We're a touring exhibition company that builds and mends its own show equipment, and the next show needs a 1960s housework robot: a radio-controlled housemaid with a square kitchen-cupboard body, a turning head with lit eyes, two arms and proper hands. An operator drives her among the public while she pushes a vacuum cleaner. We'll build one a year.

She has to go through double doors 1.2 m wide and 2.0 m high with her hands straight and arms drawn in. Keep the cupboard itself within 750 x 700 mm on plan, and the whole robot under 80 kg. She runs on 24 V for 3 hours at 90 W average and does at least 0.3 m/s. Each hand carries 0.5 kg and holds a handle 20 to 30 mm across; the cleaner needs a push of 25 N. Hands should reach out 120 mm under power, go 100 mm up and down from level, and roll 80 degrees each way. The head turns 80 degrees each way. Venue floors are indoor, with hollows up to 10 mm, and she mustn't lose drive in them. All her wheels should stay down when one hand pushes or pulls with 100 N, and when a visitor leans sideways on the cupboard's top edge with 100 N.

Where arms enter the body and at the wrists, keep finger gaps to ISO 13854 (25 mm). She needs a stop button, must stop if the radio drops out, and mustn't restart by herself (IEC 60204-1). The crew must be able to push her by hand when she's dead, and reach everything with hand tools. We've a general wood and metal workshop, plus the usual outside suppliers for castings, mouldings, printing, sheet work, plastics, gears, rubber and circuit boards.

# The design

## What the show asks of her

I estimate 63 to 70 kg without ballast. Steel plates on the deck bring her to 75 kg (736 N), and the chassis is sized for that. Four cases rule the design:

- pushing the cleaner: 25 N, plus about 22 N of rolling drag (3% of 736 N)
- 100 N along one hand, 812 mm above the floor
- 100 N sideways on the top edge, at 1,040 mm
- 0.5 kg in a hand at full reach, 690 mm from the shoulder pivot on the longer arm

With one robot a year, nothing may need hard tooling.

## Choices that shape her

| Question | Chosen | Alternative, and why it loses |
|---|---|---|
| Standing | Two driven wheels in the middle, four swivel casters | Two rear wheels and one front caster: the support line passes 116 mm to the side of the centre of mass, so 736 × 116 / 1,040 = 82 N tips her over |
| Drive wheels | On sprung trailing arms | Fixed axles: over a 10 mm hollow the casters hold the wheel off the floor |
| Body | 6 mm plywood on a pine frame | 1 mm steel: about 20 kg against 10 kg over 2.6 m², and she needs that weight low, as ballast that can be shifted |
| Arm | A rod that slides in a pitching sleeve | Shoulder and elbow: a straight push needs two joints moved together by radio, and the elbow is one more finger trap |
| Head drive | Round belt | Gears: 100 N at the head's edge, 250 mm out, is 25 N m on a train good for 2.4 N m |

## Keeping wheels on the floor

Each 178 mm wheel trails 150 mm behind its pivot. The spring, 93 mm long when free, sits 238 mm behind it and gives 56 N, so 56 × 238 / 150 = 89 N reaches the wheel. The drive's own weight brings that to about 122 N, and the casters keep 492 N at 75 kg. Travel is 12 mm down and 15 mm up. At 10 mm down about 80 N is left on the wheel.

The casters stand 488 by 518 mm apart and trail 28 mm, so the worst support is 216 mm fore and aft and 231 mm sideways. The batteries stand behind the axle to hold the centre of mass 16 to 23 mm ahead of it (estimated). The ballast, three steel plates of 1.6 kg each, is bolted to the deck just ahead of them. Once she is weighed, plates are added on longer bolts, or left out, until she comes to 75 to 77 kg. Drive force on the trailing arms shifts load between wheels and casters by 64/150 of itself. A pair of casters then lifts at:

- push: (492 × 216 + 736 × 16) / (812 + 92) = 131 N
- pull: (492 × 216 − 736 × 23) / (812 − 92) = 124 N
- sideways lean: 492 × 231 / 1,040 = 109 N

## What each axis needs and gets

| Axis | Needs | Has |
|---|---|---|
| Wheel | 47 N × 0.089 m / 2 = 2.1 N m; about 4.5 N m on the side of the pushing hand, whose load also turns her | 5 N m; 40 rpm gives 0.37 m/s |
| Arm pitch | 3.4 N m payload, under 10 N m arm | 46 N m at the ends of travel: 600 N on an 80 mm lever, × cos 15° |
| Slide | 25 N, plus weight and friction: about 40 N | 120 N, which the boards limit to 50 N; 1,200 rpm × 2 mm lead = 40 mm/s |
| Wrist roll | about 1.6 N m with the hand bent 45° | 2.5 N m |
| Grip | firm hold on the handle | 2.3 N m at about 40 mm: about 60 N |
| Head turn | about 0.4 N m | 1 N m, 6 rpm |

The worm boxes, lead screws and linear actuators hold without power, so they need no brakes. Wrist roll and head rely on friction in their gear heads, which is to be tested. Levers on the worm boxes free the wheels for pushing by hand.

The rod is 25 × 2 mm tube in acetal guides. At full reach, hand, payload and a 25 N side load make about 14 N m at the outer guide: 14,000 / 770 mm³ = 18 MPa. The rod's carriage runs on a screw beside it, and a guide bar only stops it turning. The cradle round them is milled from solid, so that sleeve, screw and bar lie parallel.

The wrist's bend is set by hand and clamped by an M8 screw. The grip actuator sits in the cuff and pushes four fingers, joined by a tie bolt, toward a fixed thumb with a V seat.

## Fingers near the arms

The sleeve swings 15° each way in the shoulder's mouth. There its edge rises 130 × tan 15° + 23 = 58 mm, and the plywood starts at 85 mm. Foam lips fill the difference. A slotted rubber mask hides the inside, and behind it a cover shuts off gears and screw. At the wrist the grip's lead leaves through a sunk grommet.

## Materials and processes for one robot

| Pieces | Material | Process, and what it asks |
|---|---|---|
| Deck, shelf, panels, shoulder housings | plywood | routed; inside corners 3.5 mm or more |
| Posts, rails, beads | pine | sawn; beads rounded on the router |
| Cradles, pedestals, levers, palms, fingers | aluminium 6061-T6 | milled; corners to suit the cutter |
| Neck, sleeves, rods | aluminium 6061-T6 | drawn tube, faced, bored or drilled |
| Collars, pulleys, knuckles, cuffs | aluminium 6061-T6 | turned, then tapped or milled |
| Tray, swing arms, thumbs | aluminium 5052-H32 | laser-cut and bent; inside radius at least the thickness |
| Carriages; guides and neck bushes | acetal | milled; turned |
| Arm pivots | alloy steel 42CrMo4 | turned, key seat milled |
| Ballast plates | mild steel S235 | flat bar 80 × 10 mm, sawn and drilled |
| Roll gears; pinions | brass C360; steel C45 | hobbed |
| Head shells | ABS | vacuum formed on a plug; 3° draft, split at a seam |
| Gear covers | PA12 | powder printed |
| Masks, pads | rubber | laser-cut |

Motors, actuators, lead screws, wheels, casters, bronze bushes, batteries, drag chains, switches and fasteners are bought.

## Power, stopping and leads

Two 12 V, 18 Ah batteries hold 432 Wh; the show takes 3 × 90 = 270 Wh. One contactor feeds every drive. Its coil runs through the stop button, key switch, door switch and charging socket, and it holds itself in only after start is pressed. The line that holds it in runs through a radio relay, which opens when the signal is lost. The boards stop their drives when the radio's signal falls silent.

Three leads, 4.5, 4 and 3 mm across, follow each carriage through a drag chain 15 mm wide inside. The grip's lead runs on through the hollow rod. The eyes' leads pass up the neck.

## Building and reaching her

1. Fit the wheel drives, casters, ballast and batteries to the deck.
2. Bolt on the glued end frames, then fit the tray, the shelf with its head drive, and the top rails.
3. Fit the side panels, pedestals and bench-built arms.
4. Lay the neck's pulley on the lower bush, fit top plate and lid, lower the head's neck through pulley and bushes, and weld the belt round its pulleys.
5. Close the housings, front and back; fit beads, skirts and door, then the hands.

For service, the rear door opens on batteries, ballast and tray, the skirts unscrew for the wheel drives, the shoulders' outer walls for the arm drives, and a hatch under the head for its nuts and leads.

## Check against the brief

- Doors: met; about 1.8 m high, and 1.13 m wide at the worst roll and grip with hands straight and arms in.
- Cupboard on plan: met; 680 × 694 mm over beads and stop button. The shoulders make her 973 mm wide higher up.
- Mass under 80 kg: met on the estimate of 63 to 70 kg, and at 75 to 77 kg with the ballast; to be weighed.
- 3 hours at 90 W: met on capacity, at 63% of the nominal 432 Wh. Lead-acid gives less than that in 3 hours, so the real discharge is nearer 80%; to be tested.
- Speed: met, 0.37 m/s against 0.3.
- Payload and cleaner's push: met on the figures above. Handles of 20 to 30 mm: met on size, as the fingers meet them in the V seat at about 14° to 1° of a swing from −36° to 38°; grip on the handle to be tested.
- Reach 150 mm (120 asked); height ±117 mm (100) at the handle with the shorter arm drawn in; roll 95° (80°); head 90° (80°): all met.
- Hollows of 10 mm: met on the figures; grip to be tested. The wheels stay down, with 12 mm of droop. On the pushing hand's side a wheel needs 4.5 / 0.089 = 51 N. Drive force adds 51 × 64/150 = 22 N to the 80 N on the wheel, which then grips with 0.7 × 102 = 71 N. Springs 11 mm shorter would leave 50 N there, and 0.7 × 72 = 50 N of grip has nothing to spare. The longer ones take about 60 N off the casters.
- 100 N along a hand: missed with the hand raised. With the arm level a pair of casters lifts only at 131 N push or 124 N pull, but the arm points 12° outward, which adds 21 N sideways. A single corner then lifts at (492 + 736 × 16 / 216) / (904 × cos 12° / 216 + 812 × sin 12° / 231) = 113 N push, or (492 − 736 × 23 / 216) / (720 × cos 12° / 216 + 812 × sin 12° / 231) = 104 N pull. At 60 kg, with the casters 45 mm further in, it would be 77 and 68 N. With the hand 100 mm up, a level pull acts at 912 mm, and a corner lifts at (492 − 736 × 23 / 216) / (820 × cos 12° / 216 + 912 × sin 12° / 231) = 91 N. The casters must stand further apart fore and aft, for which the 750 mm allowed on plan leaves 70 mm, and the sums be done again with the ballast moved as below. The force is also off centre and can turn her on the spot.
- 100 N sideways lean: missed. A pair of casters lifts at 109 N, but with the centre of mass 23 mm ahead a single rear one lifts at (492 − 736 × 23 / 216) × 231 / 1,040 = 92 N, and with it 16 mm ahead at 97 N. The ballast must move behind the batteries, which brings the centre of mass about 16 mm back; she goes right over at about 736 × 231 / 1,040 = 163 N. At 60 kg, with the casters 45 mm further in, they would lift at 62 N and she would go over at 105 N. That is why the cupboard is 694 mm wide and carries ballast; the price is 1.13 m of doorway, and harder sills.
- Finger gaps: met at the mouths' edges, with 85 − 58 = 27 mm against 25. The cover behind them and the wrists' clamp screws come to about 25 mm with nothing to spare, so both are to be measured. The closing hand itself can still pinch, so it closes only while the operator holds the control, and with the least force that holds the handle, to be tested. Its actuator stays locked when she's dead, so the crew must be able to free a finger by drawing the tie bolt; that is to be tried too.
- Stop and radio loss: met by the circuit; to be tested.
- Restart: met by the circuit; to be tested. With the boards' stop alone the contactor would stay in after radio loss, and she could move off when the signal returns. The radio relay therefore breaks the line that holds the contactor in, but not start's own, as the receiver is fed through the contactor; start is pressed after each dropout and held until the signal is back. The boards must then ignore the radio until the operator has let go of its controls, or she could back into whoever holds start; that isn't in the model yet.
- Pushing by hand: met; with the worm boxes' levers released, only the rolling drag of about 22 N is left.
- Hand-tool access: met for batteries, boards and drives, though the boards lie at arm's length, about 0.6 m in from the rear door. Taking a whole arm out past its glued mouth board is to be tested, and a new head belt has to be welded in place.

Trade-offs, of which the sill's and the pitch lever's stay open:

- One slide at its rated 120 N, or both at full force, could rock her. The boards limit each to 50 N, which still covers the 40 N it needs; as the friction in that is a guess, the slide is to be tried at full reach with the arm pitched up.
- The front casters carry about 273 N with the ballast. A square 3 mm edge then takes 273 × 14.7 / 34.5 = 116 N, more than the 112 N that the drives give at their rating, so even such a sill needs a run-up, which is no answer among the public. The buyer is to be asked what sills the venues have; if there are any, the front casters must be larger.
- The pitch lever's keyway yields at about 276 MPa × 34 mm² × 8 mm = 75 N m. Roughly 90 N hung on an outstretched hand would reach that, and the arm could drop. A steel lever with more key must match the actuator's hold, 2,000 N × 0.08 m = 160 N m; its key is to be worked out, as is the hold of pedestal and anchor on the 12 mm shelf.

The model below doesn't have the steel pitch lever, the longer caster stand, the shifted ballast or the boards' wait for released controls yet, and that holds up its release.

design.py (build123d, millimetres) builds the pieces and their assembly, and ends with product, the parts list, where each made piece names the folder of its shop programs. Its other words: bodies: what moves as one, the first standing still; joins: how the copies of a body hold; joints: a tree, each at 0 in the pose drawn; stops: copies that meet at the end of a range; loops: pins that close a linkage; couples: gears, screws, belts and cables; rolls: how it runs on the floor; springs: their two ends; cables: drawn only; order: each copy with the way it comes from, and how far; show: about six seconds of the product at work; along: threaded on before the wire is fixed; yearly: how many are made in a year; spec: the ratings, loads, sizes and flows of such a product; drives: what moves each axis; tools: tool points with their payload. Part 1 of 4:

FILE: design.py
from functools import cache
from math import acos, asin, atan, atan2, cos, degrees, dist, hypot, pi, radians, sin, sqrt, tan

from build123d import *


# ---- Cabinet. +x is forward, -y her right side.
LENGTH, WIDTH, HEIGHT = 640, 670, 1040
PLY, SKIRT_GAP, WAIST = 6, 15, 320
IN_X, IN_Y = LENGTH / 2 - PLY, WIDTH / 2 - PLY
CORNER = 3.5  # inside corners of routed pieces
BEAD_H, BEAD_PROUD = 16, 12
RIM_W, RIM_T, LID_T = 55, 15, PLY
SLOT_W, SLOT_H, SLOT_Z = 58, 155, 817.5
RECESS_Y, RECESS_DEEP = 150, 25  # a recess in each front corner, level with the slot
BLOCK_T, BLOCK_EDGE = 25, 18
PANEL_TOP = HEIGHT - RIM_T

# ---- Frame
AXLE_Z, DECK_Z, DECK_T, SHELF_T = 89, 111, 18, 12
DECK_TOP, SHELF_TOP = DECK_Z + DECK_T, 700
SHELF_Z, TOP_Z = SHELF_TOP - SHELF_T, PANEL_TOP - LID_T - SHELF_T
RAIL, POST_D, WOOD_FIT = 30, 55, 0.2
RAIL_X = IN_X - RAIL / 2
RAIL_ZS = (DECK_TOP, WAIST - RAIL / 2, SHELF_Z - RAIL, TOP_Z - RAIL)
ENDS = SIDES = (-1, 1)
DECK_BOLT_YS, RAIL_SCREW_YS, TRAY_SCREW_YS = (-200, -70, 70, 200), (-200, 200), (-170, 170)
DECK_BOLTS = [(e * RAIL_X, y) for e in ENDS for y in DECK_BOLT_YS]
RAIL_SCREWS = [(e * RAIL_X, y) for e in ENDS for y in RAIL_SCREW_YS]
SKIRT_SCREW_ZS, SKIRT_SCREW_X, SKIRT_SCREW_Y = (185, 275), IN_X - 30, IN_Y - RAIL / 2  # the skirts come off for the wheel drives
LID_SCREWS = [(e * 250, s * 220) for e in ENDS for s in SIDES]
TOP_WINDOWS, DECK_WINDOW = [(-120, 220, 460), (-140, 260, 360), (177, 110, 460), (196, 148, 360)], (175, 170, 220)  # x, length, width
SHELF_WINDOWS = [(195, 0, 150, 200), (-170, 0, 90, 220), *((-190, s * 200, 110, 100) for s in SIDES)]  # x, y, length, width
LOOM_HOLES, LOOM_D, LOOM_BORE = [(235, -175), (235, 175), (-245, 0)], 36, 28

# ---- Back
DOOR_W, DOOR_H, DOOR_Z, DOOR_GAP = 590, 510, 620, 1.5
LEDGE_H, LEDGE_L, HINGE_ZS = 50, 580, (-190, 190)
HINGE_Y, HINGE_OFF, HINGE_T, HINGE_HOLE, HINGE_PITCH = DOOR_W / 2 + 1, 2.5, 2, 17, 30
DOOR_SWING = 182
VENTS, VENT_L, VENT_W = [(0, z) for z in (-110, -85, -60, -35)], 240, 8
PULL, PULL_SLOT, CATCH_Y, CATCH_PITCH = (-250, 120), (80, 22), -140, 30
CONTROL_Z, CONTROL_YS, CONTROL_D = 925, (0, -90, 90, -180), 22.5  # stop button, key switch, charging socket, start button: 22.5 panel holes of IEC 60947-5-1

# ---- Wheels and batteries
TRACK, WHEEL_D, TYRE_W, AXLE_D = 480, 178, 40, 15
DRIVE_Y, HUB_FROM, AXLE_TO, AXLE_SHOULDER = 176, 214, 262, 20
KEY, KEY_L, KEY_DEEP, KEYWAY_DEEP = 5, 22, 3, 2.3  # DIN 6885
END_TAP = (6, 16)  # thread and depth in the end of a keyed shaft
MOTOR_FOOT, MOTOR_W, WORM_X, MOTOR_WINDOW = 42, 52, 30, (66, 138)  # the window in the deck: half length, and where it begins
MOTOR_SCREWS = [(e * 32, s * 15) for e in ENDS for s in SIDES]
SWING_W, SWING_H, SWING_T, SWING_BEND, SWING_ENDS = 72, 34, 4, 5, (-112, 165)  # each drive wheel trails on a sprung arm
SWING_X, SWING_Z, SWING_PIN_D, SWING_BUSH = 150, 64, 12, (16, 14, 20, 2)  # bush: outside, length, flange, its thickness
SWING_BLOCK, SWING_BOLT = (30, 60, 59), 18
WEB_TOP = AXLE_Z - MOTOR_FOOT
WEB_Z = WEB_TOP - SWING_T
SPRING_X, SPRING_D, SPRING_WIRE, SPRING_COILS, SPRING_FREE = -88, 35, 2.5, 7, 93
SEAT_FLANGE, SEAT_PILOT, SEAT_SPIGOT, SEAT_BORE = (38, 2), (29, 4), 24, 20
POST_FLANGE, POST_GUIDE, POST_STEM, POST_TAP, STOP_WASHER = (40, 3), (28, 33), (12, 88), (8, 23), (6.4, 30, 1.5)  # diameters, and lengths from the deck
SPRING_Z = WEB_TOP + SEAT_FLANGE[1]
SPRING_L = DECK_Z - POST_FLANGE[1] - SPRING_Z
SPRING_POSTS = [(SPRING_X, s * DRIVE_Y) for s in SIDES]
SWING_BOLTS = [(SWING_X, s * DRIVE_Y + e * SWING_BOLT) for s in SIDES for e in ENDS]
CASTER_X, CASTER_Y, CASTER_D, CASTER_TRAIL = 244, 259, 75, 28
CASTER_HOLES = [(e * 25, s * 25) for e in ENDS for s in SIDES]
BATTERY, BATTERY_XS, BATTERY_SUNK, TERMINAL_SUNK = (77, 181, 167), (-150, -60), 4, 2  # they set her centre of mass 18 ahead of the axle, so that she stands a push as well as a pull
BATTERY_TOP = DECK_TOP - BATTERY_SUNK + BATTERY[2]
BALLAST, BALLAST_X, BALLAST_PLATES = (80, 260, 10), 24, 3  # they bring her to 75 kg; their number is corrected on the scales
BALLAST_BOLTS, BALLAST_TOP = [(BALLAST_X, s * 100) for s in SIDES], DECK_TOP + BALLAST_PLATES * BALLAST[2]
STRAP_W, STRAP_T, STRAP_BOLT, STRAP_HOLE = 20, 1.5, 112, 7
FOAM, FOAM_SQUEEZED = (20, 120, 5), 3.5
STRAP_BOLTS = [(x, s * STRAP_BOLT) for x in BATTERY_XS for s in SIDES]
T_NUT_D = 7.5

# ---- Electronics tray
TRAY_W, TRAY_T, TRAY_LIP = 470, 2, 20
TRAY_H, TRAY_Z = SHELF_Z - RAIL_ZS[1] - 2, (SHELF_Z + RAIL_ZS[1]) / 2
TRAY_SCREWS = [(y, z + RAIL / 2 - TRAY_Z) for z in RAIL_ZS[1:3] for y in TRAY_SCREW_YS]
BOARD_L, BOARD_W, BOARD_T, CLINCH_D, STANDOFF_H = 130, 96, 1.6, 4.2, 10
BOARD_HOLES = [(e * (BOARD_L / 2 - 5), s * (BOARD_W / 2 - 5)) for e in ENDS for s in SIDES]
BOARDS = [(145, 85), (-145, 85), (0, 85)]  # right arm, left arm, head and wheels
PLUGS = {  # on each board
    **{f"axis {k + 1}": (x, 38) for k, x in enumerate((-42, -14, 14, 42))}, "limit 1": (58, 4), "limit 2": (58, -12),
    "limit 3": (-58, -28), "wheels": (58, -28), "link in": (-58, 4), "link out": (-58, -12), "supply": (-44, -39),
}
STANDOFFS = [(x + u, y + v) for x, y in BOARDS for u, v in BOARD_HOLES]
UNITS = {  # place on the tray, then length, width and height
    "Receiver": ((-150, -35), (55, 35, 16)), "Converter": ((-40, -35), (60, 45, 22)), "Wheel driver": ((110, -35), (90, 65, 30)),
    "Main fuse": ((-150, -120), (60, 25, 28)), "Contactor": ((-40, -120), (55, 45, 50)), "Fuse block": ((110, -120), (100, 45, 32)),
    "Control fuse": ((-150, -80), (60, 25, 28)), "Radio relay": ((-40, -78), (40, 25, 30)),
}
EAR, EAR_T = 12, 3
UNIT_SCREWS = [(x + e * (size[0] + EAR) / 2, y) for (x, y), size in UNITS.values() for e in ENDS]

# ---- Neck
NECK_X, NECK_D, NECK_WALL = 62, 45, 3
HEAD_Z, HEAD_POSE, HEAD_RANGE = 1321, -42.5, 90
BUSH_D, BUSH_L, BUSH_FLANGE_D, BUSH_FLANGE_T, BUSH_RECESS = 55, 13, 86, 7, 2
NECK_BORE, BUSH_BORE = NECK_D + 0.4, NECK_D + 0.5  # for drawn tube to EN 754-7, up to 0.2 over; its journals are masked from the paint
BUSH_SCREWS = [(36.5 * cos(radians(a)), 36.5 * sin(radians(a))) for a in (60, 180, 300)]
NECK_HUB_D, NECK_COLLAR_L, FELT_T = 62, 12, 5
PULLEY_Z, PULLEY_HUB, PULLEY_T = SHELF_TOP + BUSH_FLANGE_T - BUSH_RECESS, 20, 12
ROUND_BELT, GROOVE_R, NECK_PITCH_R, MOTOR_PITCH_R = 5, 3, 60, 20
NECK_COLLAR_Z = SHELF_TOP - BUSH_L - 0.3 - NECK_COLLAR_L
NECK_Z = NECK_COLLAR_Z - 3
HEAD_MOTOR_X, HEAD_PLATE, HEAD_PLATE_BOLT, BELT_TAKE_UP = -80, (56, 110, 3), 40, 8
HEAD_MOTOR_SCREWS = [(15.5 * cos(radians(a)), 15.5 * sin(radians(a))) for a in (0, 120, 240)]
PEG_R, PEG_D, PEG_L, BUFFER = 50, 8, 28, (12, 3)
STOP_BLOCK, STOP_BLOCK_SCREWS = (-78, -18, 65), [(-58, s * 38) for s in SIDES]  # from the neck's axis: back, face and half width; the peg meets its buffers at 103 degrees
HEAD_SWITCHES = [(NECK_X + 52 * cos(radians(96)), s * 52 * sin(radians(96))) for s in SIDES]  # they see the peg's edge just past the head's range
SWITCH_L, HEAD_SWITCH_Z = 32, SHELF_TOP + 7

# ---- Head, from the neck's axis and its own underside. Pairs are sizes at the front and at the back.
HEAD_FRONT, HEAD_BACK, BACK_ROUND, SEAM_Z, SHELL = 160, -335, 22, 96, 2.3
HEAD_DRAFT, PLINTH, GLUE_LINE = 3, 12, 0.2  # the shells are formed from 3 sheet over a plug that runs on past the seam
HEAD_HALF, HEAD_TOP, HEAD_ARCH, HEAD_SHOULDER, HEAD_TUCK, HEAD_CHINE = (253, 132), (198, 140), (66, 38), (36, 30), (54, 40), 30
FACE_X, FLOOR_T, FLOOR_BACK, FLOOR_HALF, REBATE = 142, 9, -190, (170, 120), 3
SQUARE_W, SQUARE_H, SQUARE_Z, SQUARE_T = 125, 103, 113, 3
EYE_Y, EYE_Z, EYE_D, STALK_L, STALK_DS, STALK_THREAD = 166, 70, 60, 70, (22, 34), 16
EYE_WASHER = (17, 30, 3)
HOLDER_D, HOLDER_L = 26, 30  # lamp holder E14
DOME_X, DOME_D, DOME_H = 95, 100, 30
AERIAL_X, AERIAL_Z, AERIAL_D, AERIAL_L, AERIAL_SPLAY, AERIAL_RAKE = -140, 108, 4, 360, 12.5, 8
AERIAL_BEND, AERIAL_ROOT, AERIAL_THREAD, AERIAL_BASE = 8, 26, 22, (22, 12)
AERIAL_TURN = 90 - AERIAL_SPLAY - HEAD_DRAFT
FLANGE_D, FLANGE_T, FLANGE_L, FLANGE_SEAT = 86, 8, 32, 28
FLANGE_SCREWS = [(35 * cos(radians(a)), 35 * sin(radians(a))) for a in (45, 135, 225, 315)]
NECK_SET_ANGLES, FLANGE_SET_ANGLES, FLANGE_SET_Z = (20, 110), (90, 180), (FLANGE_T + FLANGE_SEAT) / 2  # in pulley and flange the first is a dog point, which sets height and heading
HATCH_X, HATCH, HATCH_LEDGE = -112, (126, 192, 2), (8, 22)  # in the underside, for the nuts, set screws and leads in the head
HATCH_SCREWS = [(e * 40, s * (HATCH[1] - HATCH_LEDGE[1]) / 2) for e in ENDS for s in SIDES]
FLOOR_TOP = SHELL + FLOOR_T
NECK_L = HEAD_Z + FLOOR_TOP + FLANGE_SEAT - NECK_Z

# ---- Arm housings: wedges that flare from the side to a raked mouth
HOUSING_BACK, HOUSING_FRONT, HOUSING_H, MOUTH_W = -185, 249, 212, 155
ARM_Z, TOE_OUT, ARM_IN_MOUTH = 812, 12, 78
OPENING_W, OPENING_H, MASK_T, MASK_SLOT = 104, 120, 2, 49
LIP_H = 25  # the opening's top and bottom are soft lips, so that the plywood stays a finger's gap from the sleeve (ISO 13854)
FORMER_T, FORMER_SCREW_XS, WINDOW_X = 12, (-40, 190), (-130, 242)
WINDOW_H = HOUSING_H - 2 * FORMER_T  # the side panel's window is flush with the housing's inside, and leaves no edge for the cradle to shear on
WALL_SCREW_XS = (110, 380)  # the wall comes off for the arm's drives
MOUTH_OUT = (HOUSING_FRONT - MOUTH_W * sin(radians(TOE_OUT)), MOUTH_W * cos(radians(TOE_OUT)))
WALL_LAND = 1  # the wall's feather edge keeps a land
WALL_ANGLE = degrees(atan2(MOUTH_OUT[1] - WALL_LAND, MOUTH_OUT[0] - HOUSING_BACK))
WALL_L = hypot(MOUTH_OUT[1] - WALL_LAND, MOUTH_OUT[0] - HOUSING_BACK) - PLY / cos(radians(WALL_ANGLE - TOE_OUT))

# ---- Arms, from the pivot: x along the rod, y inboard. Pairs are right and left.
ROD_D, ROD_WALL, SLEEVE_D, SLEEVE_WALL, FERRULE = 25, 2, 45, 2.5, (48, 20)
SLEEVE_END, SLIDE_POSE, PITCH_POSE, ROLL_POSE = (225, 312), (82, 5), (0, -7), (-14, 0)
KNUCKLE_POSE, HAND_CLOCK, GRIP_POSE = (-10, 38), (0, 90), (-20, 14)
PIVOT_BACK, PITCH_RANGE, STROKE, ROLL_RANGE, KNUCKLE_RANGE, GRIP_RANGE = 130, 15, 150, 95, 45, (-36, 38)
CRADLE_T, CRADLE_R, CRADLE_H, CRADLE_FRONT, CRADLE_BACK, CRADLE_SIDE = 8, 10.5, 84, 96, -118, 87
CRADLE_EDGES = (-36, 19)  # where the front and the back wall end
SOCKET_D, SOCKET_T, SOCKET_HUB, SOCKET_L, SOCKET_PILOT, SLEEVE_SEAT = 72, 8, 53, 20, 50, 44.6
SOCKET_SCREWS = [(e * 22, s * 22) for e in ENDS for s in SIDES]
GUIDE_D, GUIDE_L, GUIDE_LIP, GUIDE_PIN = 41, 20, 4, (3, 8)
SCREW_AT, BAR_AT, ROLL_AT, BAR_D, BAR_FLOAT, STOP_L = (36, 0), (32, -33), (0, 33), 8, 2, 8
CARRIAGE_T, CARRIAGE_WALL, ROLL_SEAT_D, BAR_TAP, SCREW_BUSH_D, SCREW_BUSH_L, SWITCH_D = 20, 5, 28.4, (4, 10), 10, 4, 8
CARRIAGE_HOME = CRADLE_BACK + CRADLE_T + STOP_L  # its back face, with the arm drawn in
CARRIAGE_SIDES, CARRIAGE_TOP, CARRIAGE_STEP = (-20, 52), 50, (19, 31)  # the step carries the chain plate
NUT_SCREWS = [(SCREW_AT[0], s * 10.5) for s in SIDES]
ROLL_SCREWS = [(s * 11, ROLL_AT[1]) for s in SIDES]
SLIDE_SCREWS = [(SCREW_AT[0], s * 23) for s in SIDES]
SLIDE_MOTOR_L, ROLL_MOTOR_L = 95, 82
LEAD, OVERRUN, SWITCH_Y = 2, 4, CRADLE_SIDE - CRADLE_T - 3  # the limit switches see the carriage's flag so far before its stops
LIMIT_XS = (CARRIAGE_HOME + OVERRUN, CARRIAGE_HOME + STROKE + CARRIAGE_T - OVERRUN)
MODULE, GEAR_TEETH, PINION_TEETH, BACKLASH, GEAR_W, GEAR_HUB, PINION_HUB = 1, 44, 22, 0.08, 8, (38, 10), (16, 8)
ROD_COLLAR, END_PLAY, DOG = (36, 12), 0.2, (3.5, 2.5)  # the gear's set screw drives the rod by its dog point, ISO 4028 M5
DOG_HOLE = DOG[0] + 0.1
GEAR_X, GEAR_PILOT = CARRIAGE_T + END_PLAY, (29, 3)  # from the carriage's back
ROLL_PIN, ROLL_PEG_ANGLE, ROLL_PEG_R, ROLL_STOP_R, ROLL_STOP_SUNK = 4, 230, (13, 29), 23, 10  # a peg in the gear's hub passes the home switch and meets a pin at each end
ROLL_STOP_ANGLES = [ROLL_PEG_ANGLE + s * (ROLL_RANGE + degrees(asin(ROLL_PIN / ROLL_STOP_R))) for s in SIDES]
HOME_AT, HOME_PROUD = (0, -27), 1
CHAIN_END, CHAIN_WALL, CHAIN_R, CHAIN_L = (20, 20, 12), 2.5, 28, 170  # a drag chain 7 x 15 of ten links carries the carriage's leads; its loop stands upright, in a lane beside the carriage
GRIP_LEAD, ROLL_LEAD, HOME_LEAD = 4.5, 4, 3  # the carriage's leads lie side by side in the chain
LEADS_W = GRIP_LEAD + ROLL_LEAD + HOME_LEAD
CHAIN_SCREWS, CHAIN_TONGUE, TIE = (-5, 5), (10, 10), (2.5, 1)  # each bracket has a tongue, to which the leads are tied: length and width; the tie's width and thickness
CHAIN_PLATE_T, CHAIN_PLATE_YS, CHAIN_BEHIND, LANE_GAP = 3, (29, 45), 2, 2  # the moving bracket ends so far behind the carriage
CHAIN_LANE = (CARRIAGE_SIDES[1] + LANE_GAP, CARRIAGE_SIDES[1] + LANE_GAP + CHAIN_END[1])
CHAIN_ON_CARRIAGE = (-CHAIN_BEHIND - CHAIN_END[0] / 2, sum(CHAIN_LANE) / 2, CARRIAGE_STEP[1] + CHAIN_PLATE_T)
CHAIN_ON_CRADLE = (CARRIAGE_HOME + STROKE / 2 + CHAIN_ON_CARRIAGE[0], CHAIN_ON_CARRIAGE[1], CHAIN_ON_CARRIAGE[2] - 2 * CHAIN_R)  # at mid stroke it lies right under the other
LOOP_Z = CHAIN_ON_CRADLE[2] + CHAIN_END[2] / 2 + CHAIN_R
LIMIT_Z, FLAG_H = -34, 12  # the limit switches and the carriage's flag lie under the chain's ledge, where the switches can't see the chain
LEDGE_T, BACK_WALL_TOP, LOOM_EXIT = 6, CARRIAGE_STEP[1] - 2, (-82, LOOP_Z - CHAIN_R)  # the chain's fixed run lies on a ledge of the cradle, and its plate passes over the back wall
COVER_BACK, COVER_T, COVER_GAP, COVER_NOSE = -50, 2, 1, 45.5  # a cover shuts gears, screw and chain off from the mouth; at full pitch it keeps 25 from the housing's top and bottom (ISO 13854)
COVER_SCREW_X, COVER_SCREW_ZS, COVER_TAP = -40, (-32, 32), (3, 7.5)
PIVOT_D, PIVOT_FLANGE, PIVOT_PILOT, PIVOT_BUSH = 18, (52, 8), (16, 5), (22, 16, 26, 2)  # bush: outside, length, flange, its thickness
PIVOT_SCREWS = [(e * 14, s * 14) for e in ENDS for s in SIDES]
PEDESTAL_T, PEDESTAL_FOOT, PEDESTAL_R, PEDESTAL_BOLT = 36, 100, 18, 38
PEDESTAL_Y = CRADLE_SIDE + PIVOT_FLANGE[1] + PIVOT_BUSH[3]
LEVER_Y = PEDESTAL_Y + PEDESTAL_T + PIVOT_BUSH[3] + 0.3
LEVER_L, LEVER_T, LEVER_HUB, LEVER_BORE = 80, 8, (32, 28), 16
ACTUATOR_Y, ACTUATOR_TAIL, ACTUATOR_D, ANCHOR_BOLT, ANCHOR_T = LEVER_Y + LEVER_HUB[1] - LEVER_T / 2, -215, 40, 26, 4
ROD_BACK = CARRIAGE_HOME - END_PLAY - ROD_COLLAR[1]
ROD_L = [end + 1 - ROD_BACK for end in SLEEVE_END]
SLEEVE_L = [end - CRADLE_FRONT - GUIDE_LIP for end in SLEEVE_END]

# ---- Hands, from the knuckle: x along the hand, y across the palm, z to the gripping side
KNUCKLE_D, WRIST_L, LAP, LUG_T = 26, 30, 14, 9
SPIGOT_D, SPIGOT_L, WRIST_PIN, WRIST_BORE = 20.85, 25, 12, (16, 38)  # the bore lets the grip's lead pass under the pin
LEAD_OUT, LEAD_HOLE, LEAD_SEAT = -23, 8, (11, 12)  # the grip's lead leaves the wrist by a sunk grommet: nothing hard stands within 25 of the ferrule (ISO 13854)
WRIST_GROMMET_L = LEAD_SEAT[1] - WRIST_BORE[0] / 2
LEAD_IN, LEAD_SLOT, JACK_PLUG = 56, 11, (10, 13, 22)  # its angled M8 plug, IEC 61076-2-104, sits on the actuator: diameter, height of its tail, and length
STOP_PIN_R, STOP_PIN_D, STOP_PIN_SUNK = 9, 4, 8
KNUCKLE_PIVOT, KNUCKLE_SPIGOT, KNUCKLE_BORE, KNUCKLE_DISC = (11, 7), 2.5, 8.2, (25, 1)  # the knuckle is a clamp: its M8 screw is drawn up with 18 N m
KNUCKLE_SEAT, KNUCKLE_WASHER = KNUCKLE_SPIGOT + 0.3, (8.4, 16, 1.6)
CUFF_RING, CUFF_X, CUFF_D, CUFF_END, CUFF_FLAT = (55, 5), 25, 42, 124, 100
CUFF_SCREWS = [(e * 11.75, s * 11.75) for e in ENDS for s in SIDES]
GRIP_CASE, GRIP_NOSE, GRIP_X, GRIP_SET_X = (24, 65), (18, 35), 31, 80  # the actuator is 100 long; its nose holds screw, nut, potentiometer and switches
GRIP_DRIVE_L, GRIP_ROD = 58, (10, 48)  # motor, gear head and thrust bearing lie behind the rod
CUFF_FLOOR = GRIP_X + GRIP_CASE[1] + END_PLAY
PALM_Z, PALM_T, PALM_W, PALM_TANG, PALM_FLARE = 12, 12, 92, 36, (130, 45)  # the tang sweeps out to the palm's width: where it ends, and its radius
PALM_SCREWS, THUMB_SCREWS = [(113, s * 13) for s in SIDES], [(147, s * 8) for s in SIDES]
FINGER_X, FINGER_Z, FINGER_T, FINGER_YS, FINGER_SLOT = 175, PALM_Z + PALM_T / 2, 12, (-36, -12, 12, 36), 16
PHALANGES, KNUCKLE_RS = [(36, 0, 5), (24, 25, 4.5), (19, 50, 4)], (7.5, 7, 6)  # length, angle and half depth of each
LUG_END, PIN_SET = 7, (3, 4)  # the palm's lugs end so far past the fingers' pin, which a set screw locks in the middle one
HEEL, HEEL_ANGLE, HEEL_HOLE, LINK_L, LINK_T, SPACER = 20, -90, 4.1, 25, 4, (4.2, 6, 12)
PAD_T, FINGER_PAD, PADS_ALONG = 2, (11, 10), (20, 12.7, 12.7)
THUMB_W, THUMB_T, THUMB_FOOT, THUMB_L, THUMB_ANGLE = 30, 4, (138, 166), 62, 45
THUMB_PAD_W, THUMB_SEAT = 10, (46, 2)  # a V seat for a handle, which nests between the middle fingers
THUMB_PAD = [(24, 0), (60, 0), (60, 8), (58, 8), THUMB_SEAT, (35, 13), (28, 13)]

# ---- Fasteners
CLEAR = {3: 3.4, 4: 4.5, 5: 5.5, 6: 6.6, 8: 9}
PITCH = {3: 0.5, 4: 0.7, 5: 0.8, 6: 1, 8: 1.25, 10: 1.5}
PILOT = {3: 2, 3.5: 2.5, 4: 2.8}
RUNS_ON = {4: 4.05, 6: 6.05, 12: 12.05}  # reamed holes that turn on pins
GRIPS = {d: d - 0.02 for d in (3, 4, 8)}  # reamed holes that grip them
BUSH_OVER = 0.03  # sintered bushes are r7 outside, for H7 holes
CLIPS = {6: (5, 11, 0.7), 12: (10, 20, 1.2)}  # DIN 6799 on a pin of that size: groove, outside, thickness
LEAD_IN_CHAMFER, LARGE_WASHER = 0.5, {6: (6.6, 22, 2), 8: (8.4, 24, 2)}
UP, DOWN = (Align.CENTER, Align.CENTER, Align.MIN), (Align.CENTER, Align.CENTER, Align.MAX)
X, Y, Z = Vector(1, 0, 0), Vector(0, 1, 0), Vector(0, 0, 1)


# ======== Features that many pieces share

def polar(r, angle, centre=(0, 0)):
    return (centre[0] + r * cos(radians(angle)), centre[1] + r * sin(radians(angle)))


def face(origin, normal, x=None):
    """A plane that looks out of a piece."""
    normal = Vector(normal)
    return Plane(origin, x_dir=x or (X if abs(normal.normalized().X) < 0.9 else Y), z_dir=normal)


def top(z):
    return Plane.XY.offset(z)


def holes(plane, points, d, depth):
    with Locations(plane), Locations(*points):
        Cylinder(d / 2, depth, align=DOWN, mode=Mode.SUBTRACT)


def blind_taps(plane, points, size, depth):
    """The thread, and the tap drill's hole three pitches beyond it."""
    holes(plane, points, size, depth)
    holes(plane, points, size - PITCH[size], depth + 3 * PITCH[size])


def countersunk(plane, points, size, depth):
    """For a wood screw."""
    holes(plane, points, size + 0.5, depth)
    with Locations(plane), Locations(*points):
        Cone(size / 2, size, size / 2, align=DOWN, mode=Mode.SUBTRACT)


def lead_in(plane, points, d):
    """A chamfer at the mouth of a bore."""
    with Locations(plane), Locations(*points):
        Cone(d / 2 - LEAD_IN_CHAMFER, d / 2 + LEAD_IN_CHAMFER, 2 * LEAD_IN_CHAMFER, align=DOWN, mode=Mode.SUBTRACT)


def block(x0, x1, y0, y1, z0, z1, mode=Mode.ADD):
    with Locations(((x0 + x1) / 2, (y0 + y1) / 2, (z0 + z1) / 2)):
        Box(abs(x1 - x0), abs(y1 - y0), abs(z1 - z0), mode=mode)


def boss(plane, d, length, mode=Mode.ADD):
    with Locations(plane):
        Cylinder(d / 2, length, align=UP, mode=mode)


def window(x0, x1, y0, y1, z0, z1, r=CORNER):
    """A routed opening or pocket."""
    with BuildSketch(top(z0)) as opening:
        with Locations(((x0 + x1) / 2, (y0 + y1) / 2)):
            RectangleRounded(abs(x1 - x0), abs(y1 - y0), r)
    extrude(opening.sketch, z1 - z0, mode=Mode.SUBTRACT)


def slots(plane, points, length, width, depth, rotation=0):
    with BuildSketch(plane) as cut:
        with Locations(*points):
            SlotOverall(length, width, rotation=rotation)
    extrude(cut.sketch, -depth, mode=Mode.SUBTRACT)


def outline(points, plane=Plane.XY, r=0):
    """A polygon with its corners rounded."""
    area = sum(a[0] * b[1] - a[1] * b[0] for a, b in zip(points, points[1:] + points[:1]))
    with BuildSketch(plane) as shape:
        Polygon(*(points if area > 0 else points[::-1]), align=None)
        if r:
            fillet(shape.vertices(), r)
    return shape.sketch


def section(*corners):
    """Half of a turned piece, as (diameter, z) corners; a third number chamfers that corner."""
    spots, points = [Vector(c[0] / 2, c[1]) for c in corners], []
    for k, (corner, spot) in enumerate(zip(corners, spots)):
        ways = [(spots[j % len(spots)] - spot).normalized() for j in (k - 1, k + 1)]
        points += [spot + way * corner[2] for way in ways] if len(corner) > 2 else [spot]
    return outline([(p.X, p.Y) for p in points], Plane.XZ)


def folded(path, t, r, width):
    """The edge of a bent sheet: path is its underside in x and z, with sharp corners; r is the inside radius."""
    points = [Vector(*p) for p in path]
    ways = [(b - a).normalized() for a, b in zip(points, points[1:])]
    lefts = [Vector(-w.Y, w.X) for w in ways]
    mitres = [lefts[0], *((a + b) / (1 + a.dot(b)) for a, b in zip(lefts, lefts[1:])), lefts[-1]]
    other = [p + m * t for p, m in zip(points, mitres)]
    with BuildSketch(Plane.XZ.offset(-width / 2)) as edge:
        Polygon(*points, *other[::-1], align=None)
        for k in range(1, len(points) - 1):
            inside, outside = (other[k], points[k]) if ways[k - 1].cross(ways[k]).Z > 0 else (points[k], other[k])
            for corner, radius in ((outside, r + t), (inside, r)):
                fillet(edge.vertices().sort_by_distance(corner)[0], radius)
    return edge.sketch


def taper(a, ra, b, rb):
    """The four corners of the web that joins two circles."""
    way, lean = degrees(atan2(b[1] - a[1], b[0] - a[0])), degrees(acos((ra - rb) / dist(a, b)))
    return [polar(ra, way - lean, a), polar(rb, way - lean, b), polar(rb, way + lean, b), polar(ra, way + lean, a)]


def link_shape(a, ra, b, rb):
    with BuildSketch() as shape:
        Polygon(*taper(a, ra, b, rb), align=None)
        for centre, r in ((a, ra), (b, rb)):
            with Locations(centre):
                Circle(r)
    return shape.sketch


def gear_shape(teeth):
    """Involute teeth of 20 degrees, one of them on +x."""
    pitch_r = MODULE * teeth / 2
    base, root, tip = pitch_r * cos(radians(20)), pitch_r - 1.25 * MODULE, pitch_r + MODULE
    roll = lambda r: degrees(tan(acos(base / r)) - acos(base / r))
    half = lambda r: 90 / teeth - degrees(BACKLASH / 2 / pitch_r) + roll(pitch_r) - roll(r)
    foot, blend = max(base, root + 0.4), 0.25
    radii = (foot, (foot + tip) / 2, tip)
    with BuildSketch() as shape:
        with BuildLine():
            for k in range(teeth):
                a, step = 360 * k / teeth, 360 / teeth
                toe = half(foot) + degrees(blend / root)
                for s in SIDES:
                    ThreePointArc(*(polar(r, a + s * half(r)) for r in radii))
                    Line(polar(root, a + s * toe), polar(foot, a + s * half(foot)))
                Line(polar(tip, a - half(tip)), polar(tip, a + half(tip)))
                Line(polar(root, a + toe), polar(root, a + step - toe))
        make_face()
    return shape.sketch


def keyed_bore(d, z0, z1):
    """With its keyway toward +x."""
    holes(top(z1), [(0, 0)], d, z1 - z0)
    block(0, d / 2 + KEYWAY_DEEP, -KEY / 2, KEY / 2, z0, z1, Mode.SUBTRACT)


def key_seat(d, z):
    slots(face((d / 2, 0, 0), X, Z), [(z, 0)], KEY_L, KEY, KEY_DEEP)


def sheet(length, width, t):
    Box(length, width, t, align=UP)


# ======== Places that pieces share

def at(origin, z=Z, x=None):
    return face(origin, z, x).location


def point(place, *xyz):
    return (place * Pos(*xyz)).position


def way(place, direction):
    return point(place, *direction) - place.position


def along(place, x, y=0, z=0, sign=1, clock=Y):
    """For a round piece whose axis lies along x of that place."""
    return place * at((x, y, z), X * sign, clock)


ARMS = (0, 1)
INBOARD = (1, -1)  # the way of the cabinet's middle from the right and the left arm
DRIVES = [Rot(0, 0, 180), Rot(0, 0, 0)]  # right and left wheel, with +y outward
HOUSINGS = [at((0, -WIDTH / 2, ARM_Z), -Z), at((0, WIDTH / 2, ARM_Z))]  # +y outward
MOUTH = Pos(HOUSING_FRONT, 0) * Rot(0, 0, TOE_OUT)
PIVOT = point(MOUTH, -PIVOT_BACK, ARM_IN_MOUTH)
SHOULDERS = [Pos(PIVOT.X, -s * (WIDTH / 2 + PIVOT.Y), ARM_Z) * Rot(0, 0, -s * TOE_OUT) for s in INBOARD]
PITCHED = [p * Rot(0, -a, 0) for p, a in zip(SHOULDERS, PITCH_POSE)]
CRADLES = [PITCHED[0], PITCHED[1] * Rot(180, 0, 0)]  # the left arm is the right one turned over
CARRIAGES = [p * Pos(CARRIAGE_HOME + out, 0, 0) for p, out in zip(CRADLES, SLIDE_POSE)]
WRISTS = [PITCHED[k] * Pos(ROD_BACK + SLIDE_POSE[k] + ROD_L[k] + WRIST_L, 0, 0) * Rot(ROLL_POSE[k], 0, 0) for k in ARMS]
KNUCKLES = [p * Rot(0, -a, 0) for p, a in zip(WRISTS, KNUCKLE_POSE)]
HANDS = [p * Rot(a, 0, 0) for p, a in zip(KNUCKLES, HAND_CLOCK)]
FINGERS = [p * Pos(FINGER_X, 0, FINGER_Z) * Rot(0, -a, 0) for p, a in zip(HANDS, GRIP_POSE)]
HEAD = Pos(NECK_X, 0, HEAD_Z) * Rot(0, 0, HEAD_POSE)
NECK = Pos(NECK_X, 0, 0) * Rot(0, 0, HEAD_POSE)
TRAY = at((IN_X - RAIL, 0, TRAY_Z), -X, -Y)
BACK = at((-IN_X, 0, 0), -X, -Y)  # x to her right, y up, z out of the back
FRONT = at((IN_X, 0, 0), X, Y)


def on_shelf(k, x, y):
    return tuple(point(SHOULDERS[k], x, INBOARD[k] * y))[:2]


PEDESTAL_BOLTS = [on_shelf(k, e * PEDESTAL_BOLT, PEDESTAL_Y + PEDESTAL_T / 2) for k in ARMS for e in ENDS]
ANCHOR_BOLTS = [on_shelf(k, ACTUATOR_TAIL, ACTUATOR_Y + s * ANCHOR_BOLT) for k in ARMS for s in SIDES]
HEAD_PLATE_BOLTS = [(HEAD_MOTOR_X, s * HEAD_PLATE_BOLT) for s in SIDES]
CATCH_SCREWS = [(-IN_X + 16, CATCH_Y + s * CATCH_PITCH / 2) for s in SIDES]
CASTERS = [Pos(e * CASTER_X, s * CASTER_Y, DECK_Z) for e in (1, -1) for s in SIDES]
CASTER_BOLTS = [tuple(point(p, x, y))[:2] for p in CASTERS for x, y in CASTER_HOLES]
HINGE_SCREW_ZS = [z + s * HINGE_PITCH / 2 for z in HINGE_ZS for s in SIDES]


# ======== Frame and cabinet

def make_deck():
    half_l, half_w, (x, length, width) = BATTERY[0] / 2 + 0.5, BATTERY[1] / 2 + 0.5, DECK_WINDOW
    with BuildPart() as deck:
        sheet(2 * IN_X, 2 * IN_Y, DECK_T)
        window(x - length / 2, x + length / 2, -width / 2, width / 2, 0, DECK_T, 20)
        for s in SIDES:
            window(-WHEEL_D / 2 - 8, WHEEL_D / 2 + 8, s * (TRACK - TYRE_W - 10) / 2, s * WIDTH, 0, DECK_T)
            window(-MOTOR_WINDOW[0], MOTOR_WINDOW[0], s * MOTOR_WINDOW[1], s * WIDTH, 0, DECK_T)
        for x in BATTERY_XS:
            window(x - half_l, x + half_l, -half_w, half_w, DECK_T - BATTERY_SUNK, DECK_T)
        holes(top(DECK_T), DECK_BOLTS + CASTER_BOLTS + STRAP_BOLTS + BALLAST_BOLTS, T_NUT_D, DECK_T)
        holes(top(DECK_T), SWING_BOLTS, CLEAR[6], DECK_T)
        holes(top(DECK_T), SPRING_POSTS, CLEAR[8], DECK_T)
    return deck.part


def post_housings(front):
    """From, to and depth of each housing, along the post from the deck."""
    rails = [(z - DECK_TOP, z - DECK_TOP + RAIL + WOOD_FIT, RAIL) for z in RAIL_ZS]
    half = SLOT_H / 2 + BLOCK_EDGE
    return rails + [(SLOT_Z - DECK_TOP - half, SLOT_Z - DECK_TOP + half + WOOD_FIT, BLOCK_T)] * front


def make_post(front):
    with BuildPart() as post:
        block(0, TOP_Z - DECK_TOP, -RAIL / 2, RAIL / 2, -POST_D, 0)
        for start, end, depth in post_housings(front):
            block(start, end, -RAIL, RAIL, -depth, 0, Mode.SUBTRACT)
        skirt_xs = [z - DECK_TOP for z in SKIRT_SCREW_ZS]
        holes(top(0), [(x, 0) for x in skirt_xs], PILOT[3.5], 16)
        holes(face((0, RAIL / 2, SKIRT_SCREW_X - IN_X), Y), [(x, 0) for x in skirt_xs], PILOT[3.5], RAIL)
        if not front:
            off = IN_Y - RAIL / 2 - HINGE_Y - HINGE_HOLE
            holes(top(0), [(DOOR_Z - DECK_TOP + z, -off) for z in HINGE_SCREW_ZS], PILOT[3], 18)
    return post.part


def make_front_post():
    return make_post(True)


def make_rear_post():
    return make_post(False)


def make_bottom_rail():
    with BuildPart() as rail:
        sheet(RAIL, 2 * IN_Y, RAIL)
        holes(top(RAIL), [(0, y) for y in DECK_BOLT_YS], CLEAR[6], RAIL)
    return rail.part


def make_rail():
    with BuildPart() as rail:
        sheet(RAIL, 2 * IN_Y, RAIL)
        holes(top(RAIL), [(0, y) for y in RAIL_SCREW_YS], PILOT[4], 24)
        holes(face((-RAIL / 2, 0, RAIL / 2), -X, Y), [(y, 0) for y in TRAY_SCREW_YS], PILOT[3.5], 24)
    return rail.part


def bush_seat(x):
    holes(top(SHELF_T), [(x, 0)], BUSH_D + 0.8, SHELF_T)
    holes(top(SHELF_T), [(x + u, v) for u, v in BUSH_SCREWS], PILOT[3], SHELF_T)


def make_shelf():
    with BuildPart() as shelf:
        sheet(2 * IN_X, 2 * IN_Y, SHELF_T)
        for e in ENDS:
            for s in SIDES:
                window(e * (IN_X - POST_D - 1.5), e * LENGTH, s * (IN_Y - RAIL - 1.5), s * WIDTH, 0, SHELF_T)
        for x, y, length, width in SHELF_WINDOWS:
            window(x - length / 2, x + length / 2, y - width / 2, y + width / 2, 0, SHELF_T, 20)
        bush_seat(NECK_X)
        slots(top(SHELF_T), [(HEAD_MOTOR_X, 0)], 50, 40, SHELF_T)
        holes(top(SHELF_T), LOOM_HOLES, LOOM_D, SHELF_T)
        holes(top(SHELF_T), PEDESTAL_BOLTS, CLEAR[6], SHELF_T)
        holes(top(SHELF_T), ANCHOR_BOLTS + HEAD_PLATE_BOLTS, T_NUT_D, SHELF_T)
        holes(top(SHELF_T), HEAD_SWITCHES, 8.5, SHELF_T)
        holes(top(SHELF_T), CATCH_SCREWS, PILOT[3.5], SHELF_T)
        holes(top(SHELF_T), [(NECK_X + x, y) for x, y in STOP_BLOCK_SCREWS], 4, SHELF_T)
        countersunk(top(SHELF_T), RAIL_SCREWS, 4, SHELF_T)
    return shelf.part


def make_top_plate():
    with BuildPart() as plate:
        sheet(2 * IN_X, 2 * IN_Y, SHELF_T)
        for x, length, width in TOP_WINDOWS:
            window(x - length / 2, x + length / 2, -width / 2, width / 2, 0, SHELF_T, 20)
        bush_seat(NECK_X)
        holes(top(SHELF_T), LID_SCREWS, PILOT[3], SHELF_T)
        countersunk(top(SHELF_T), RAIL_SCREWS, 4, SHELF_T)
    return plate.part


def make_lid():
    with BuildPart() as lid:
        sheet(2 * IN_X - 1, 2 * IN_Y - 1, LID_T)
        holes(top(LID_T), [(NECK_X, 0)], BUSH_D + 1, LID_T)
        countersunk(top(LID_T), LID_SCREWS, 3, LID_T)
    return lid.part


def make_lid_rim():
    with BuildPart() as rim:
        sheet(LENGTH, WIDTH, RIM_T)
        window(RIM_W - LENGTH / 2, LENGTH / 2 - RIM_W, RIM_W - WIDTH / 2, WIDTH / 2 - RIM_W, 0, RIM_T)
    return rim.part


def make_felt_ring():  # it fills the lid's hole and leaves the neck free
    with BuildPart() as ring:
        boss(top(0), BUSH_D + 1, FELT_T)
        holes(top(FELT_T), [(0, 0)], NECK_D + 1, FELT_T)
    return ring.part


FORMER_ZS = [s * (HOUSING_H - FORMER_T) / 2 for s in SIDES]


def make_side_panel():
    with BuildPart() as panel:
        block(-LENGTH / 2, LENGTH / 2, WAIST, PANEL_TOP, 0, PLY)
        window(LENGTH / 2 - RECESS_DEEP, LENGTH, SLOT_Z - SLOT_H / 2, SLOT_Z + SLOT_H / 2, 0, PLY)
        window(*WINDOW_X, ARM_Z - WINDOW_H / 2, ARM_Z + WINDOW_H / 2, 0, PLY)  # behind the housing
        holes(top(PLY), [(x, ARM_Z + z) for x in FORMER_SCREW_XS for z in FORMER_ZS], 4, PLY)
    return panel.part


def make_front_panel():
    with BuildPart() as panel:
        block(-IN_Y, IN_Y, WAIST, PANEL_TOP, 0, PLY)
        for y0, y1 in ((-WIDTH, -RECESS_Y), (-SLOT_W / 2, SLOT_W / 2), (RECESS_Y, WIDTH)):
            window(y0, y1, SLOT_Z - SLOT_H / 2, SLOT_Z + SLOT_H / 2, 0, PLY)
    return panel.part


def make_rear_panel():
    with BuildPart() as panel:
        block(-IN_Y, IN_Y, WAIST, PANEL_TOP, 0, PLY)
        window(-DOOR_W / 2, DOOR_W / 2, DOOR_Z - DOOR_H / 2, DOOR_Z + DOOR_H / 2, 0, PLY)
        holes(top(PLY), [(-y, CONTROL_Z) for y in CONTROL_YS], CONTROL_D, PLY)
        holes(top(PLY), [(-HINGE_Y - HINGE_HOLE, DOOR_Z + z) for z in HINGE_SCREW_ZS], 3.5, PLY)
    return panel.part


def make_door():
    with BuildPart() as door:
        sheet(DOOR_W - 2 * DOOR_GAP, DOOR_H - 2 * DOOR_GAP, PLY)
        slots(top(PLY), VENTS, VENT_L, VENT_W, PLY)
        slots(top(PLY), [(-PULL[0], PULL[1])], *PULL_SLOT, PLY, 90)
        holes(top(PLY), [(HINGE_HOLE - HINGE_Y, z) for z in HINGE_SCREW_ZS], 3.5, PLY)
    return door.part


def make_door_ledge():
    with BuildPart() as ledge:
        sheet(LEDGE_L, LEDGE_H, DECK_T)
        holes(top(DECK_T), [(HINGE_HOLE - HINGE_Y, s * HINGE_PITCH / 2) for s in SIDES], PILOT[3], 14)
    return ledge.part


def skirt_screws(half):
    return [(e * half, z) for e in ENDS for z in SKIRT_SCREW_ZS]


def make_skirt(length, screw_at):
    with BuildPart() as skirt:
        block(-length / 2, length / 2, SKIRT_GAP, WAIST, 0, PLY)
        countersunk(top(PLY), skirt_screws(screw_at), 3.5, PLY)
    return skirt.part


def make_side_skirt():
    return make_skirt(LENGTH, SKIRT_SCREW_X)


def make_end_skirt():
    return make_skirt(2 * IN_Y, SKIRT_SCREW_Y)


def make_bead(length):
    """Half round, and mitred at both ends; its back is on z = 0."""
    reach = length / 2 + BEAD_PROUD
    with BuildPart() as bead:
        with BuildSketch(Plane.YZ):
            Rectangle(BEAD_H, BEAD_PROUD - BEAD_H / 2, align=(Align.CENTER, Align.MIN))
            with Locations((0, BEAD_PROUD - BEAD_H / 2)):
                Circle(BEAD_H / 2)
        extrude(amount=reach, both=True)
        mitres = [(-length / 2, 0), (length / 2, 0), (reach + 1, BEAD_PROUD + 1), (-reach - 1, BEAD_PROUD + 1)]
        extrude(outline(mitres, Plane.XZ), BEAD_H, both=True, mode=Mode.INTERSECT)
    return bead.part


def make_side_bead():
    return make_bead(LENGTH)


def make_end_bead():
    return make_bead(WIDTH)


def make_recess_block():
    with BuildPart() as liner:
        block(RECESS_Y - BLOCK_EDGE, IN_Y, -SLOT_H / 2 - BLOCK_EDGE, SLOT_H / 2 + BLOCK_EDGE, 0, BLOCK_T)
        window(RECESS_Y, WIDTH, -SLOT_H / 2, SLOT_H / 2, BLOCK_T + PLY - RECESS_DEEP, BLOCK_T)
    return liner.part


def make_slot_backing():
    with BuildPart() as backing:
        sheet(SLOT_W + 30, SLOT_H + 30, MASK_T)
    return backing.part


# ======== Arm housings

WALL = Pos(HOUSING_BACK, WALL_LAND) * Rot(0, 0, WALL_ANGLE)  # x along the wall's outside, y outward
WALL_BEVEL = (PLY - WALL_LAND / cos(radians(WALL_ANGLE))) / tan(radians(WALL_ANGLE))
RAKE = WALL_ANGLE - TOE_OUT


def make_housing_wall():
    """Its outside is on z = 0; the back end is bevelled to lie on the cabinet, the front end to meet the mouth."""
    land = WALL_LAND / cos(radians(WALL_ANGLE))
    with BuildPart() as wall:
        edge = [(0, 0), (WALL_L, 0), (WALL_L - PLY * tan(radians(RAKE)), PLY), (WALL_BEVEL, PLY), (0, land)]
        extrude(outline(edge, Plane.XZ), HOUSING_H / 2, both=True)
        countersunk(face((0, 0, 0), -Z), [(x, z) for x in WALL_SCREW_XS for z in FORMER_ZS], 3, PLY)
    return wall.part


def make_housing_mouth():
    """Its outside is on z = 0, and x runs out from the cabinet."""
    with BuildPart() as mouth:
        edge = [(0, 0), (MOUTH_W, 0), (MOUTH_W - PLY * tan(radians(RAKE)), PLY), (PLY * tan(radians(TOE_OUT)), PLY)]
        extrude(outline(edge, Plane.XZ), HOUSING_H / 2, both=True)
        window(ARM_IN_MOUTH - OPENING_W / 2, ARM_IN_MOUTH + OPENING_W / 2, -OPENING_H / 2 - LIP_H, OPENING_H / 2 + LIP_H, 0, PLY)
    return mouth.part


def make_mouth_lip():
    with BuildPart() as lip:
        with BuildSketch() as shape:
            Rectangle(OPENING_W, LIP_H, align=(Align.CENTER, Align.MIN))
            fillet(shape.vertices().group_by(Axis.Y)[-1], CORNER)
        extrude(amount=PLY)
    return lip.part


def make_housing_former():
    """Top and bottom of a housing; the point of the wedge is cut off."""
    heel = point(WALL, WALL_BEVEL, -PLY).X + 4
    corner = point(WALL, WALL_L - PLY * tan(radians(RAKE)), -PLY)
    with BuildPart() as former:
        plan = [(heel, 0), (HOUSING_FRONT - PLY / cos(radians(TOE_OUT)), 0), (corner.X, corner.Y), (heel, 4 * tan(radians(WALL_ANGLE)))]
        extrude(outline(plan), FORMER_T / 2, both=True)
        holes(face((0, 0, 0), -Y), [(x, 0) for x in FORMER_SCREW_XS], PILOT[3.5], 22)
        holes(face(point(WALL, 0, -PLY), way(WALL, Y), way(WALL, X)), [(x, 0) for x in WALL_SCREW_XS], PILOT[3], 16)
    return former.part


def make_mask():
    with BuildPart() as mask:
        sheet(OPENING_W + 20, OPENING_H + 2 * LIP_H + 16, MASK_T)
        slots(top(MASK_T), [(0, 0)], OPENING_H + 2, MASK_SLOT, MASK_T, 90)
    return mask.part


# ======== Wheel suspension, batteries and tray

SWING_PATH = [(-SWING_W / 2, SWING_H), (-SWING_W / 2, 0), (SWING_W / 2, 0), (SWING_W / 2, SWING_H)]
SWING_L, SWING_MID = SWING_ENDS[1] - SWING_ENDS[0], sum(SWING_ENDS) / 2


def make_swing_arm():
    """A channel that lies along y, with its pivot toward +y."""
    with BuildPart() as arm:
        extrude(folded(SWING_PATH, SWING_T, SWING_BEND, SWING_L), SWING_L)
        holes(top(SWING_T), [(y, x - SWING_MID) for x, y in MOTOR_SCREWS], CLEAR[6], SWING_T)
        holes(top(SWING_T), [(0, SPRING_X - SWING_MID)], SEAT_SPIGOT + 0.2, SWING_T)
        holes(face((SWING_W / 2, SWING_X - SWING_MID, SWING_Z - WEB_Z), X), [(0, 0)], RUNS_ON[SWING_PIN_D], SWING_W)
    return arm.part


def make_swing_block():
    """The pivot is on its z axis, and its foot toward +y."""
    (width, high, length), foot = SWING_BLOCK, DECK_Z - SWING_Z
    with BuildPart() as bearing:
        block(-width / 2, width / 2, foot - high, foot, 0, length)
        holes(top(length), [(0, 0)], SWING_BUSH[0], length)
        for side in (top(length), face((0, 0, 0), -Z)):
            lead_in(side, [(0, 0)], SWING_BUSH[0])
        blind_taps(face((0, foot, length / 2), Y), [(0, e * SWING_BOLT) for e in ENDS], 6, 18)
    return bearing.part

def make_spring_post():
    """Its shoulder ends the wheel's rise, and a washer on its stem the fall."""
    (flange, t), (guide, shoulder), (stem, length) = POST_FLANGE, POST_GUIDE, POST_STEM
    with BuildPart() as post:
        revolve(section((0, 0), (flange, 0, 0.5), (flange, t, 0.5), (guide, t), (guide, shoulder, LEAD_IN_CHAMFER), (stem, shoulder), (stem, length, 0.5), (0, length)), Axis.Z)
        blind_taps(face((0, 0, 0), -Z), [(0, 0)], *POST_TAP)
        blind_taps(top(length), [(0, 0)], *END_TAP)
    return post.part


def make_spring_seat():
    (flange, t), (pilot, high), spigot = SEAT_FLANGE, SEAT_PILOT, SWING_T - 0.5
    with BuildPart() as seat:
        revolve(section((SEAT_BORE, -spigot), (SEAT_SPIGOT, -spigot, 0.5), (SEAT_SPIGOT, 0), (flange, 0), (flange, t), (pilot, t), (pilot, t + high, 0.5), (SEAT_BORE, t + high)), Axis.Z)
    return seat.part


def make_wheel_spring():
    return make_tube(SPRING_D, SPRING_WIRE, SPRING_L)


def swing_until(face_z, edge_r, edge_z):
    """The angle by which a wheel rises until a face of its arm meets an edge of the spring's post."""
    back, high = SWING_X - SPRING_X + edge_r, edge_z - SWING_Z
    return degrees(atan2(high, back) - asin((face_z - SWING_Z) / hypot(back, high)))


SWING_RANGE = (swing_until(WEB_Z, STOP_WASHER[1] / 2, DECK_Z - POST_STEM[1]),  # 12 down and 15 up at the wheel
               swing_until(SPRING_Z + SEAT_PILOT[1], POST_GUIDE[0] / 2 - LEAD_IN_CHAMFER, DECK_Z - POST_GUIDE[1]))


STRAP_HALF, STRAP_H = BATTERY[1] / 2 + 2, BATTERY_TOP + FOAM_SQUEEZED - DECK_TOP
STRAP_PATH = [(-STRAP_BOLT - 12, 0), (-STRAP_HALF, 0), (-STRAP_HALF, STRAP_H), (STRAP_HALF, STRAP_H), (STRAP_HALF, 0), (STRAP_BOLT + 12, 0)]


def make_battery_strap():
    with BuildPart() as strap:
        extrude(folded(STRAP_PATH, STRAP_T, STRAP_T, STRAP_W), STRAP_W)
        holes(top(STRAP_T), [(s * STRAP_BOLT, 0) for s in SIDES], STRAP_HOLE, STRAP_T)
    return strap.part


def make_ballast_plate():
    with BuildPart() as plate:
        sheet(*BALLAST)
        holes(top(BALLAST[2]), [(0, y) for _, y in BALLAST_BOLTS], CLEAR[6], BALLAST[2])
    return plate.part


TRAY_PATH = [(-TRAY_W / 2, TRAY_LIP), (-TRAY_W / 2, 0), (TRAY_W / 2, 0), (TRAY_W / 2, TRAY_LIP)]


def make_tray():
    with BuildPart() as tray:
        extrude(folded(TRAY_PATH, TRAY_T, TRAY_T, TRAY_H), TRAY_H)
        holes(top(TRAY_T), TRAY_SCREWS, 4.5, TRAY_T)
        holes(top(TRAY_T), STANDOFFS + UNIT_SCREWS, CLINCH_D, TRAY_T)
    return tray.part


def make_axis_board():
    with BuildPart() as board:
        sheet(BOARD_L, BOARD_W, BOARD_T)
        holes(top(BOARD_T), BOARD_HOLES, 3.2, BOARD_T)
    return board.part


# ======== Neck and its drive

def make_tube(d, wall, length, lead=0):
    """Lead is a chamfer on the outside of both ends."""
    with BuildPart() as tube:
        boss(top(0), d, length)
        if lead:
            chamfer(tube.edges().filter_by(GeomType.CIRCLE), lead)
        holes(top(length), [(0, 0)], d - 2 * wall, length)
    return tube.part


def make_neck():
    dogs = ((PULLEY_Z + PULLEY_HUB / 2, NECK_SET_ANGLES[0]), (HEAD_Z + FLOOR_TOP + FLANGE_SET_Z, FLANGE_SET_ANGLES[0]))
    with BuildPart() as neck:
        add(make_tube(NECK_D, NECK_WALL, NECK_L, 0.8))
        for z, a in dogs:
            holes(face((*polar(NECK_D / 2, a), z - NECK_Z), (*polar(1, a), 0), Z), [(0, 0)], DOG_HOLE, 2 * NECK_WALL)
    return neck.part


def radial_taps(size, z, outside, inside, angles=(0,)):
    """Set screw holes, through one wall."""
    for a in angles:
        holes(face((*polar(outside / 2, a), z), (*polar(1, a), 0), Z), [(0, 0)], size, (outside - inside) / 2 + 1.5)


def make_neck_bush():  # its recess centres the pulley
    t, recess, floor = BUSH_FLANGE_T, NECK_HUB_D + 0.8, BUSH_FLANGE_T - BUSH_RECESS
    with BuildPart() as bush:
        revolve(section((BUSH_BORE, -BUSH_L, 1), (BUSH_D, -BUSH_L, 0.5), (BUSH_D, 0), (BUSH_FLANGE_D, 0), (BUSH_FLANGE_D, t, 0.5),
                        (recess, t, 0.5), (recess, floor), (BUSH_BORE, floor, 1)), Axis.Z)
        countersunk(top(t), BUSH_SCREWS, 3, t)
    return bush.part


def belt_groove(pitch_r):
    with Locations((0, 0, PULLEY_HUB + PULLEY_T / 2)):
        Torus(pitch_r + GROOVE_R - ROUND_BELT / 2, GROOVE_R, mode=Mode.SUBTRACT)


def make_neck_pulley():  # its hub is the neck's thrust collar
    d, high = 2 * NECK_PITCH_R + 1, PULLEY_HUB + PULLEY_T
    with BuildPart() as pulley:
        revolve(section((NECK_BORE, 0, 0.5), (NECK_HUB_D, 0, 0.5), (NECK_HUB_D, PULLEY_HUB), (d, PULLEY_HUB, 0.5), (d, high, 0.5), (NECK_BORE, high, 1)), Axis.Z)
        belt_groove(NECK_PITCH_R)
        radial_taps(5, PULLEY_HUB / 2, NECK_HUB_D, NECK_BORE, NECK_SET_ANGLES)
        holes(top(high), [(PEG_R, 0)], GRIPS[PEG_D], PULLEY_T)
    return pulley.part


def make_stop_block():
    back, front, half = STOP_BLOCK
    with BuildPart() as stop:
        extrude(outline([(back, -half), (front, -half), (front, half), (back, half)], r=3), DECK_T)
        holes(top(DECK_T), [(0, 0)], BUSH_FLANGE_D + 2, DECK_T)
        holes(top(DECK_T), STOP_BLOCK_SCREWS, PILOT[3.5], DECK_T)
    return stop.part


def make_motor_pulley():
    d, high = 2 * MOTOR_PITCH_R + 1, PULLEY_HUB + PULLEY_T
    with BuildPart() as pulley:
        revolve(section((6, 3), (18, 3, 0.5), (18, PULLEY_HUB), (d, PULLEY_HUB, 0.5), (d, high, 0.5), (6, high)), Axis.Z)
        belt_groove(MOTOR_PITCH_R)
        radial_taps(4, PULLEY_HUB / 2, 18, 6)
    return pulley.part


def make_collar(bore, d, length, screw, angles):
    with BuildPart() as collar:
        revolve(section((bore, 0, 0.5), (d, 0, 0.5), (d, length, 0.5), (bore, length, 0.5)), Axis.Z)
        radial_taps(screw, length / 2, d, bore, angles)
    return collar.part


def make_neck_collar():
    return make_collar(NECK_BORE, NECK_HUB_D, NECK_COLLAR_L, 5, NECK_SET_ANGLES)
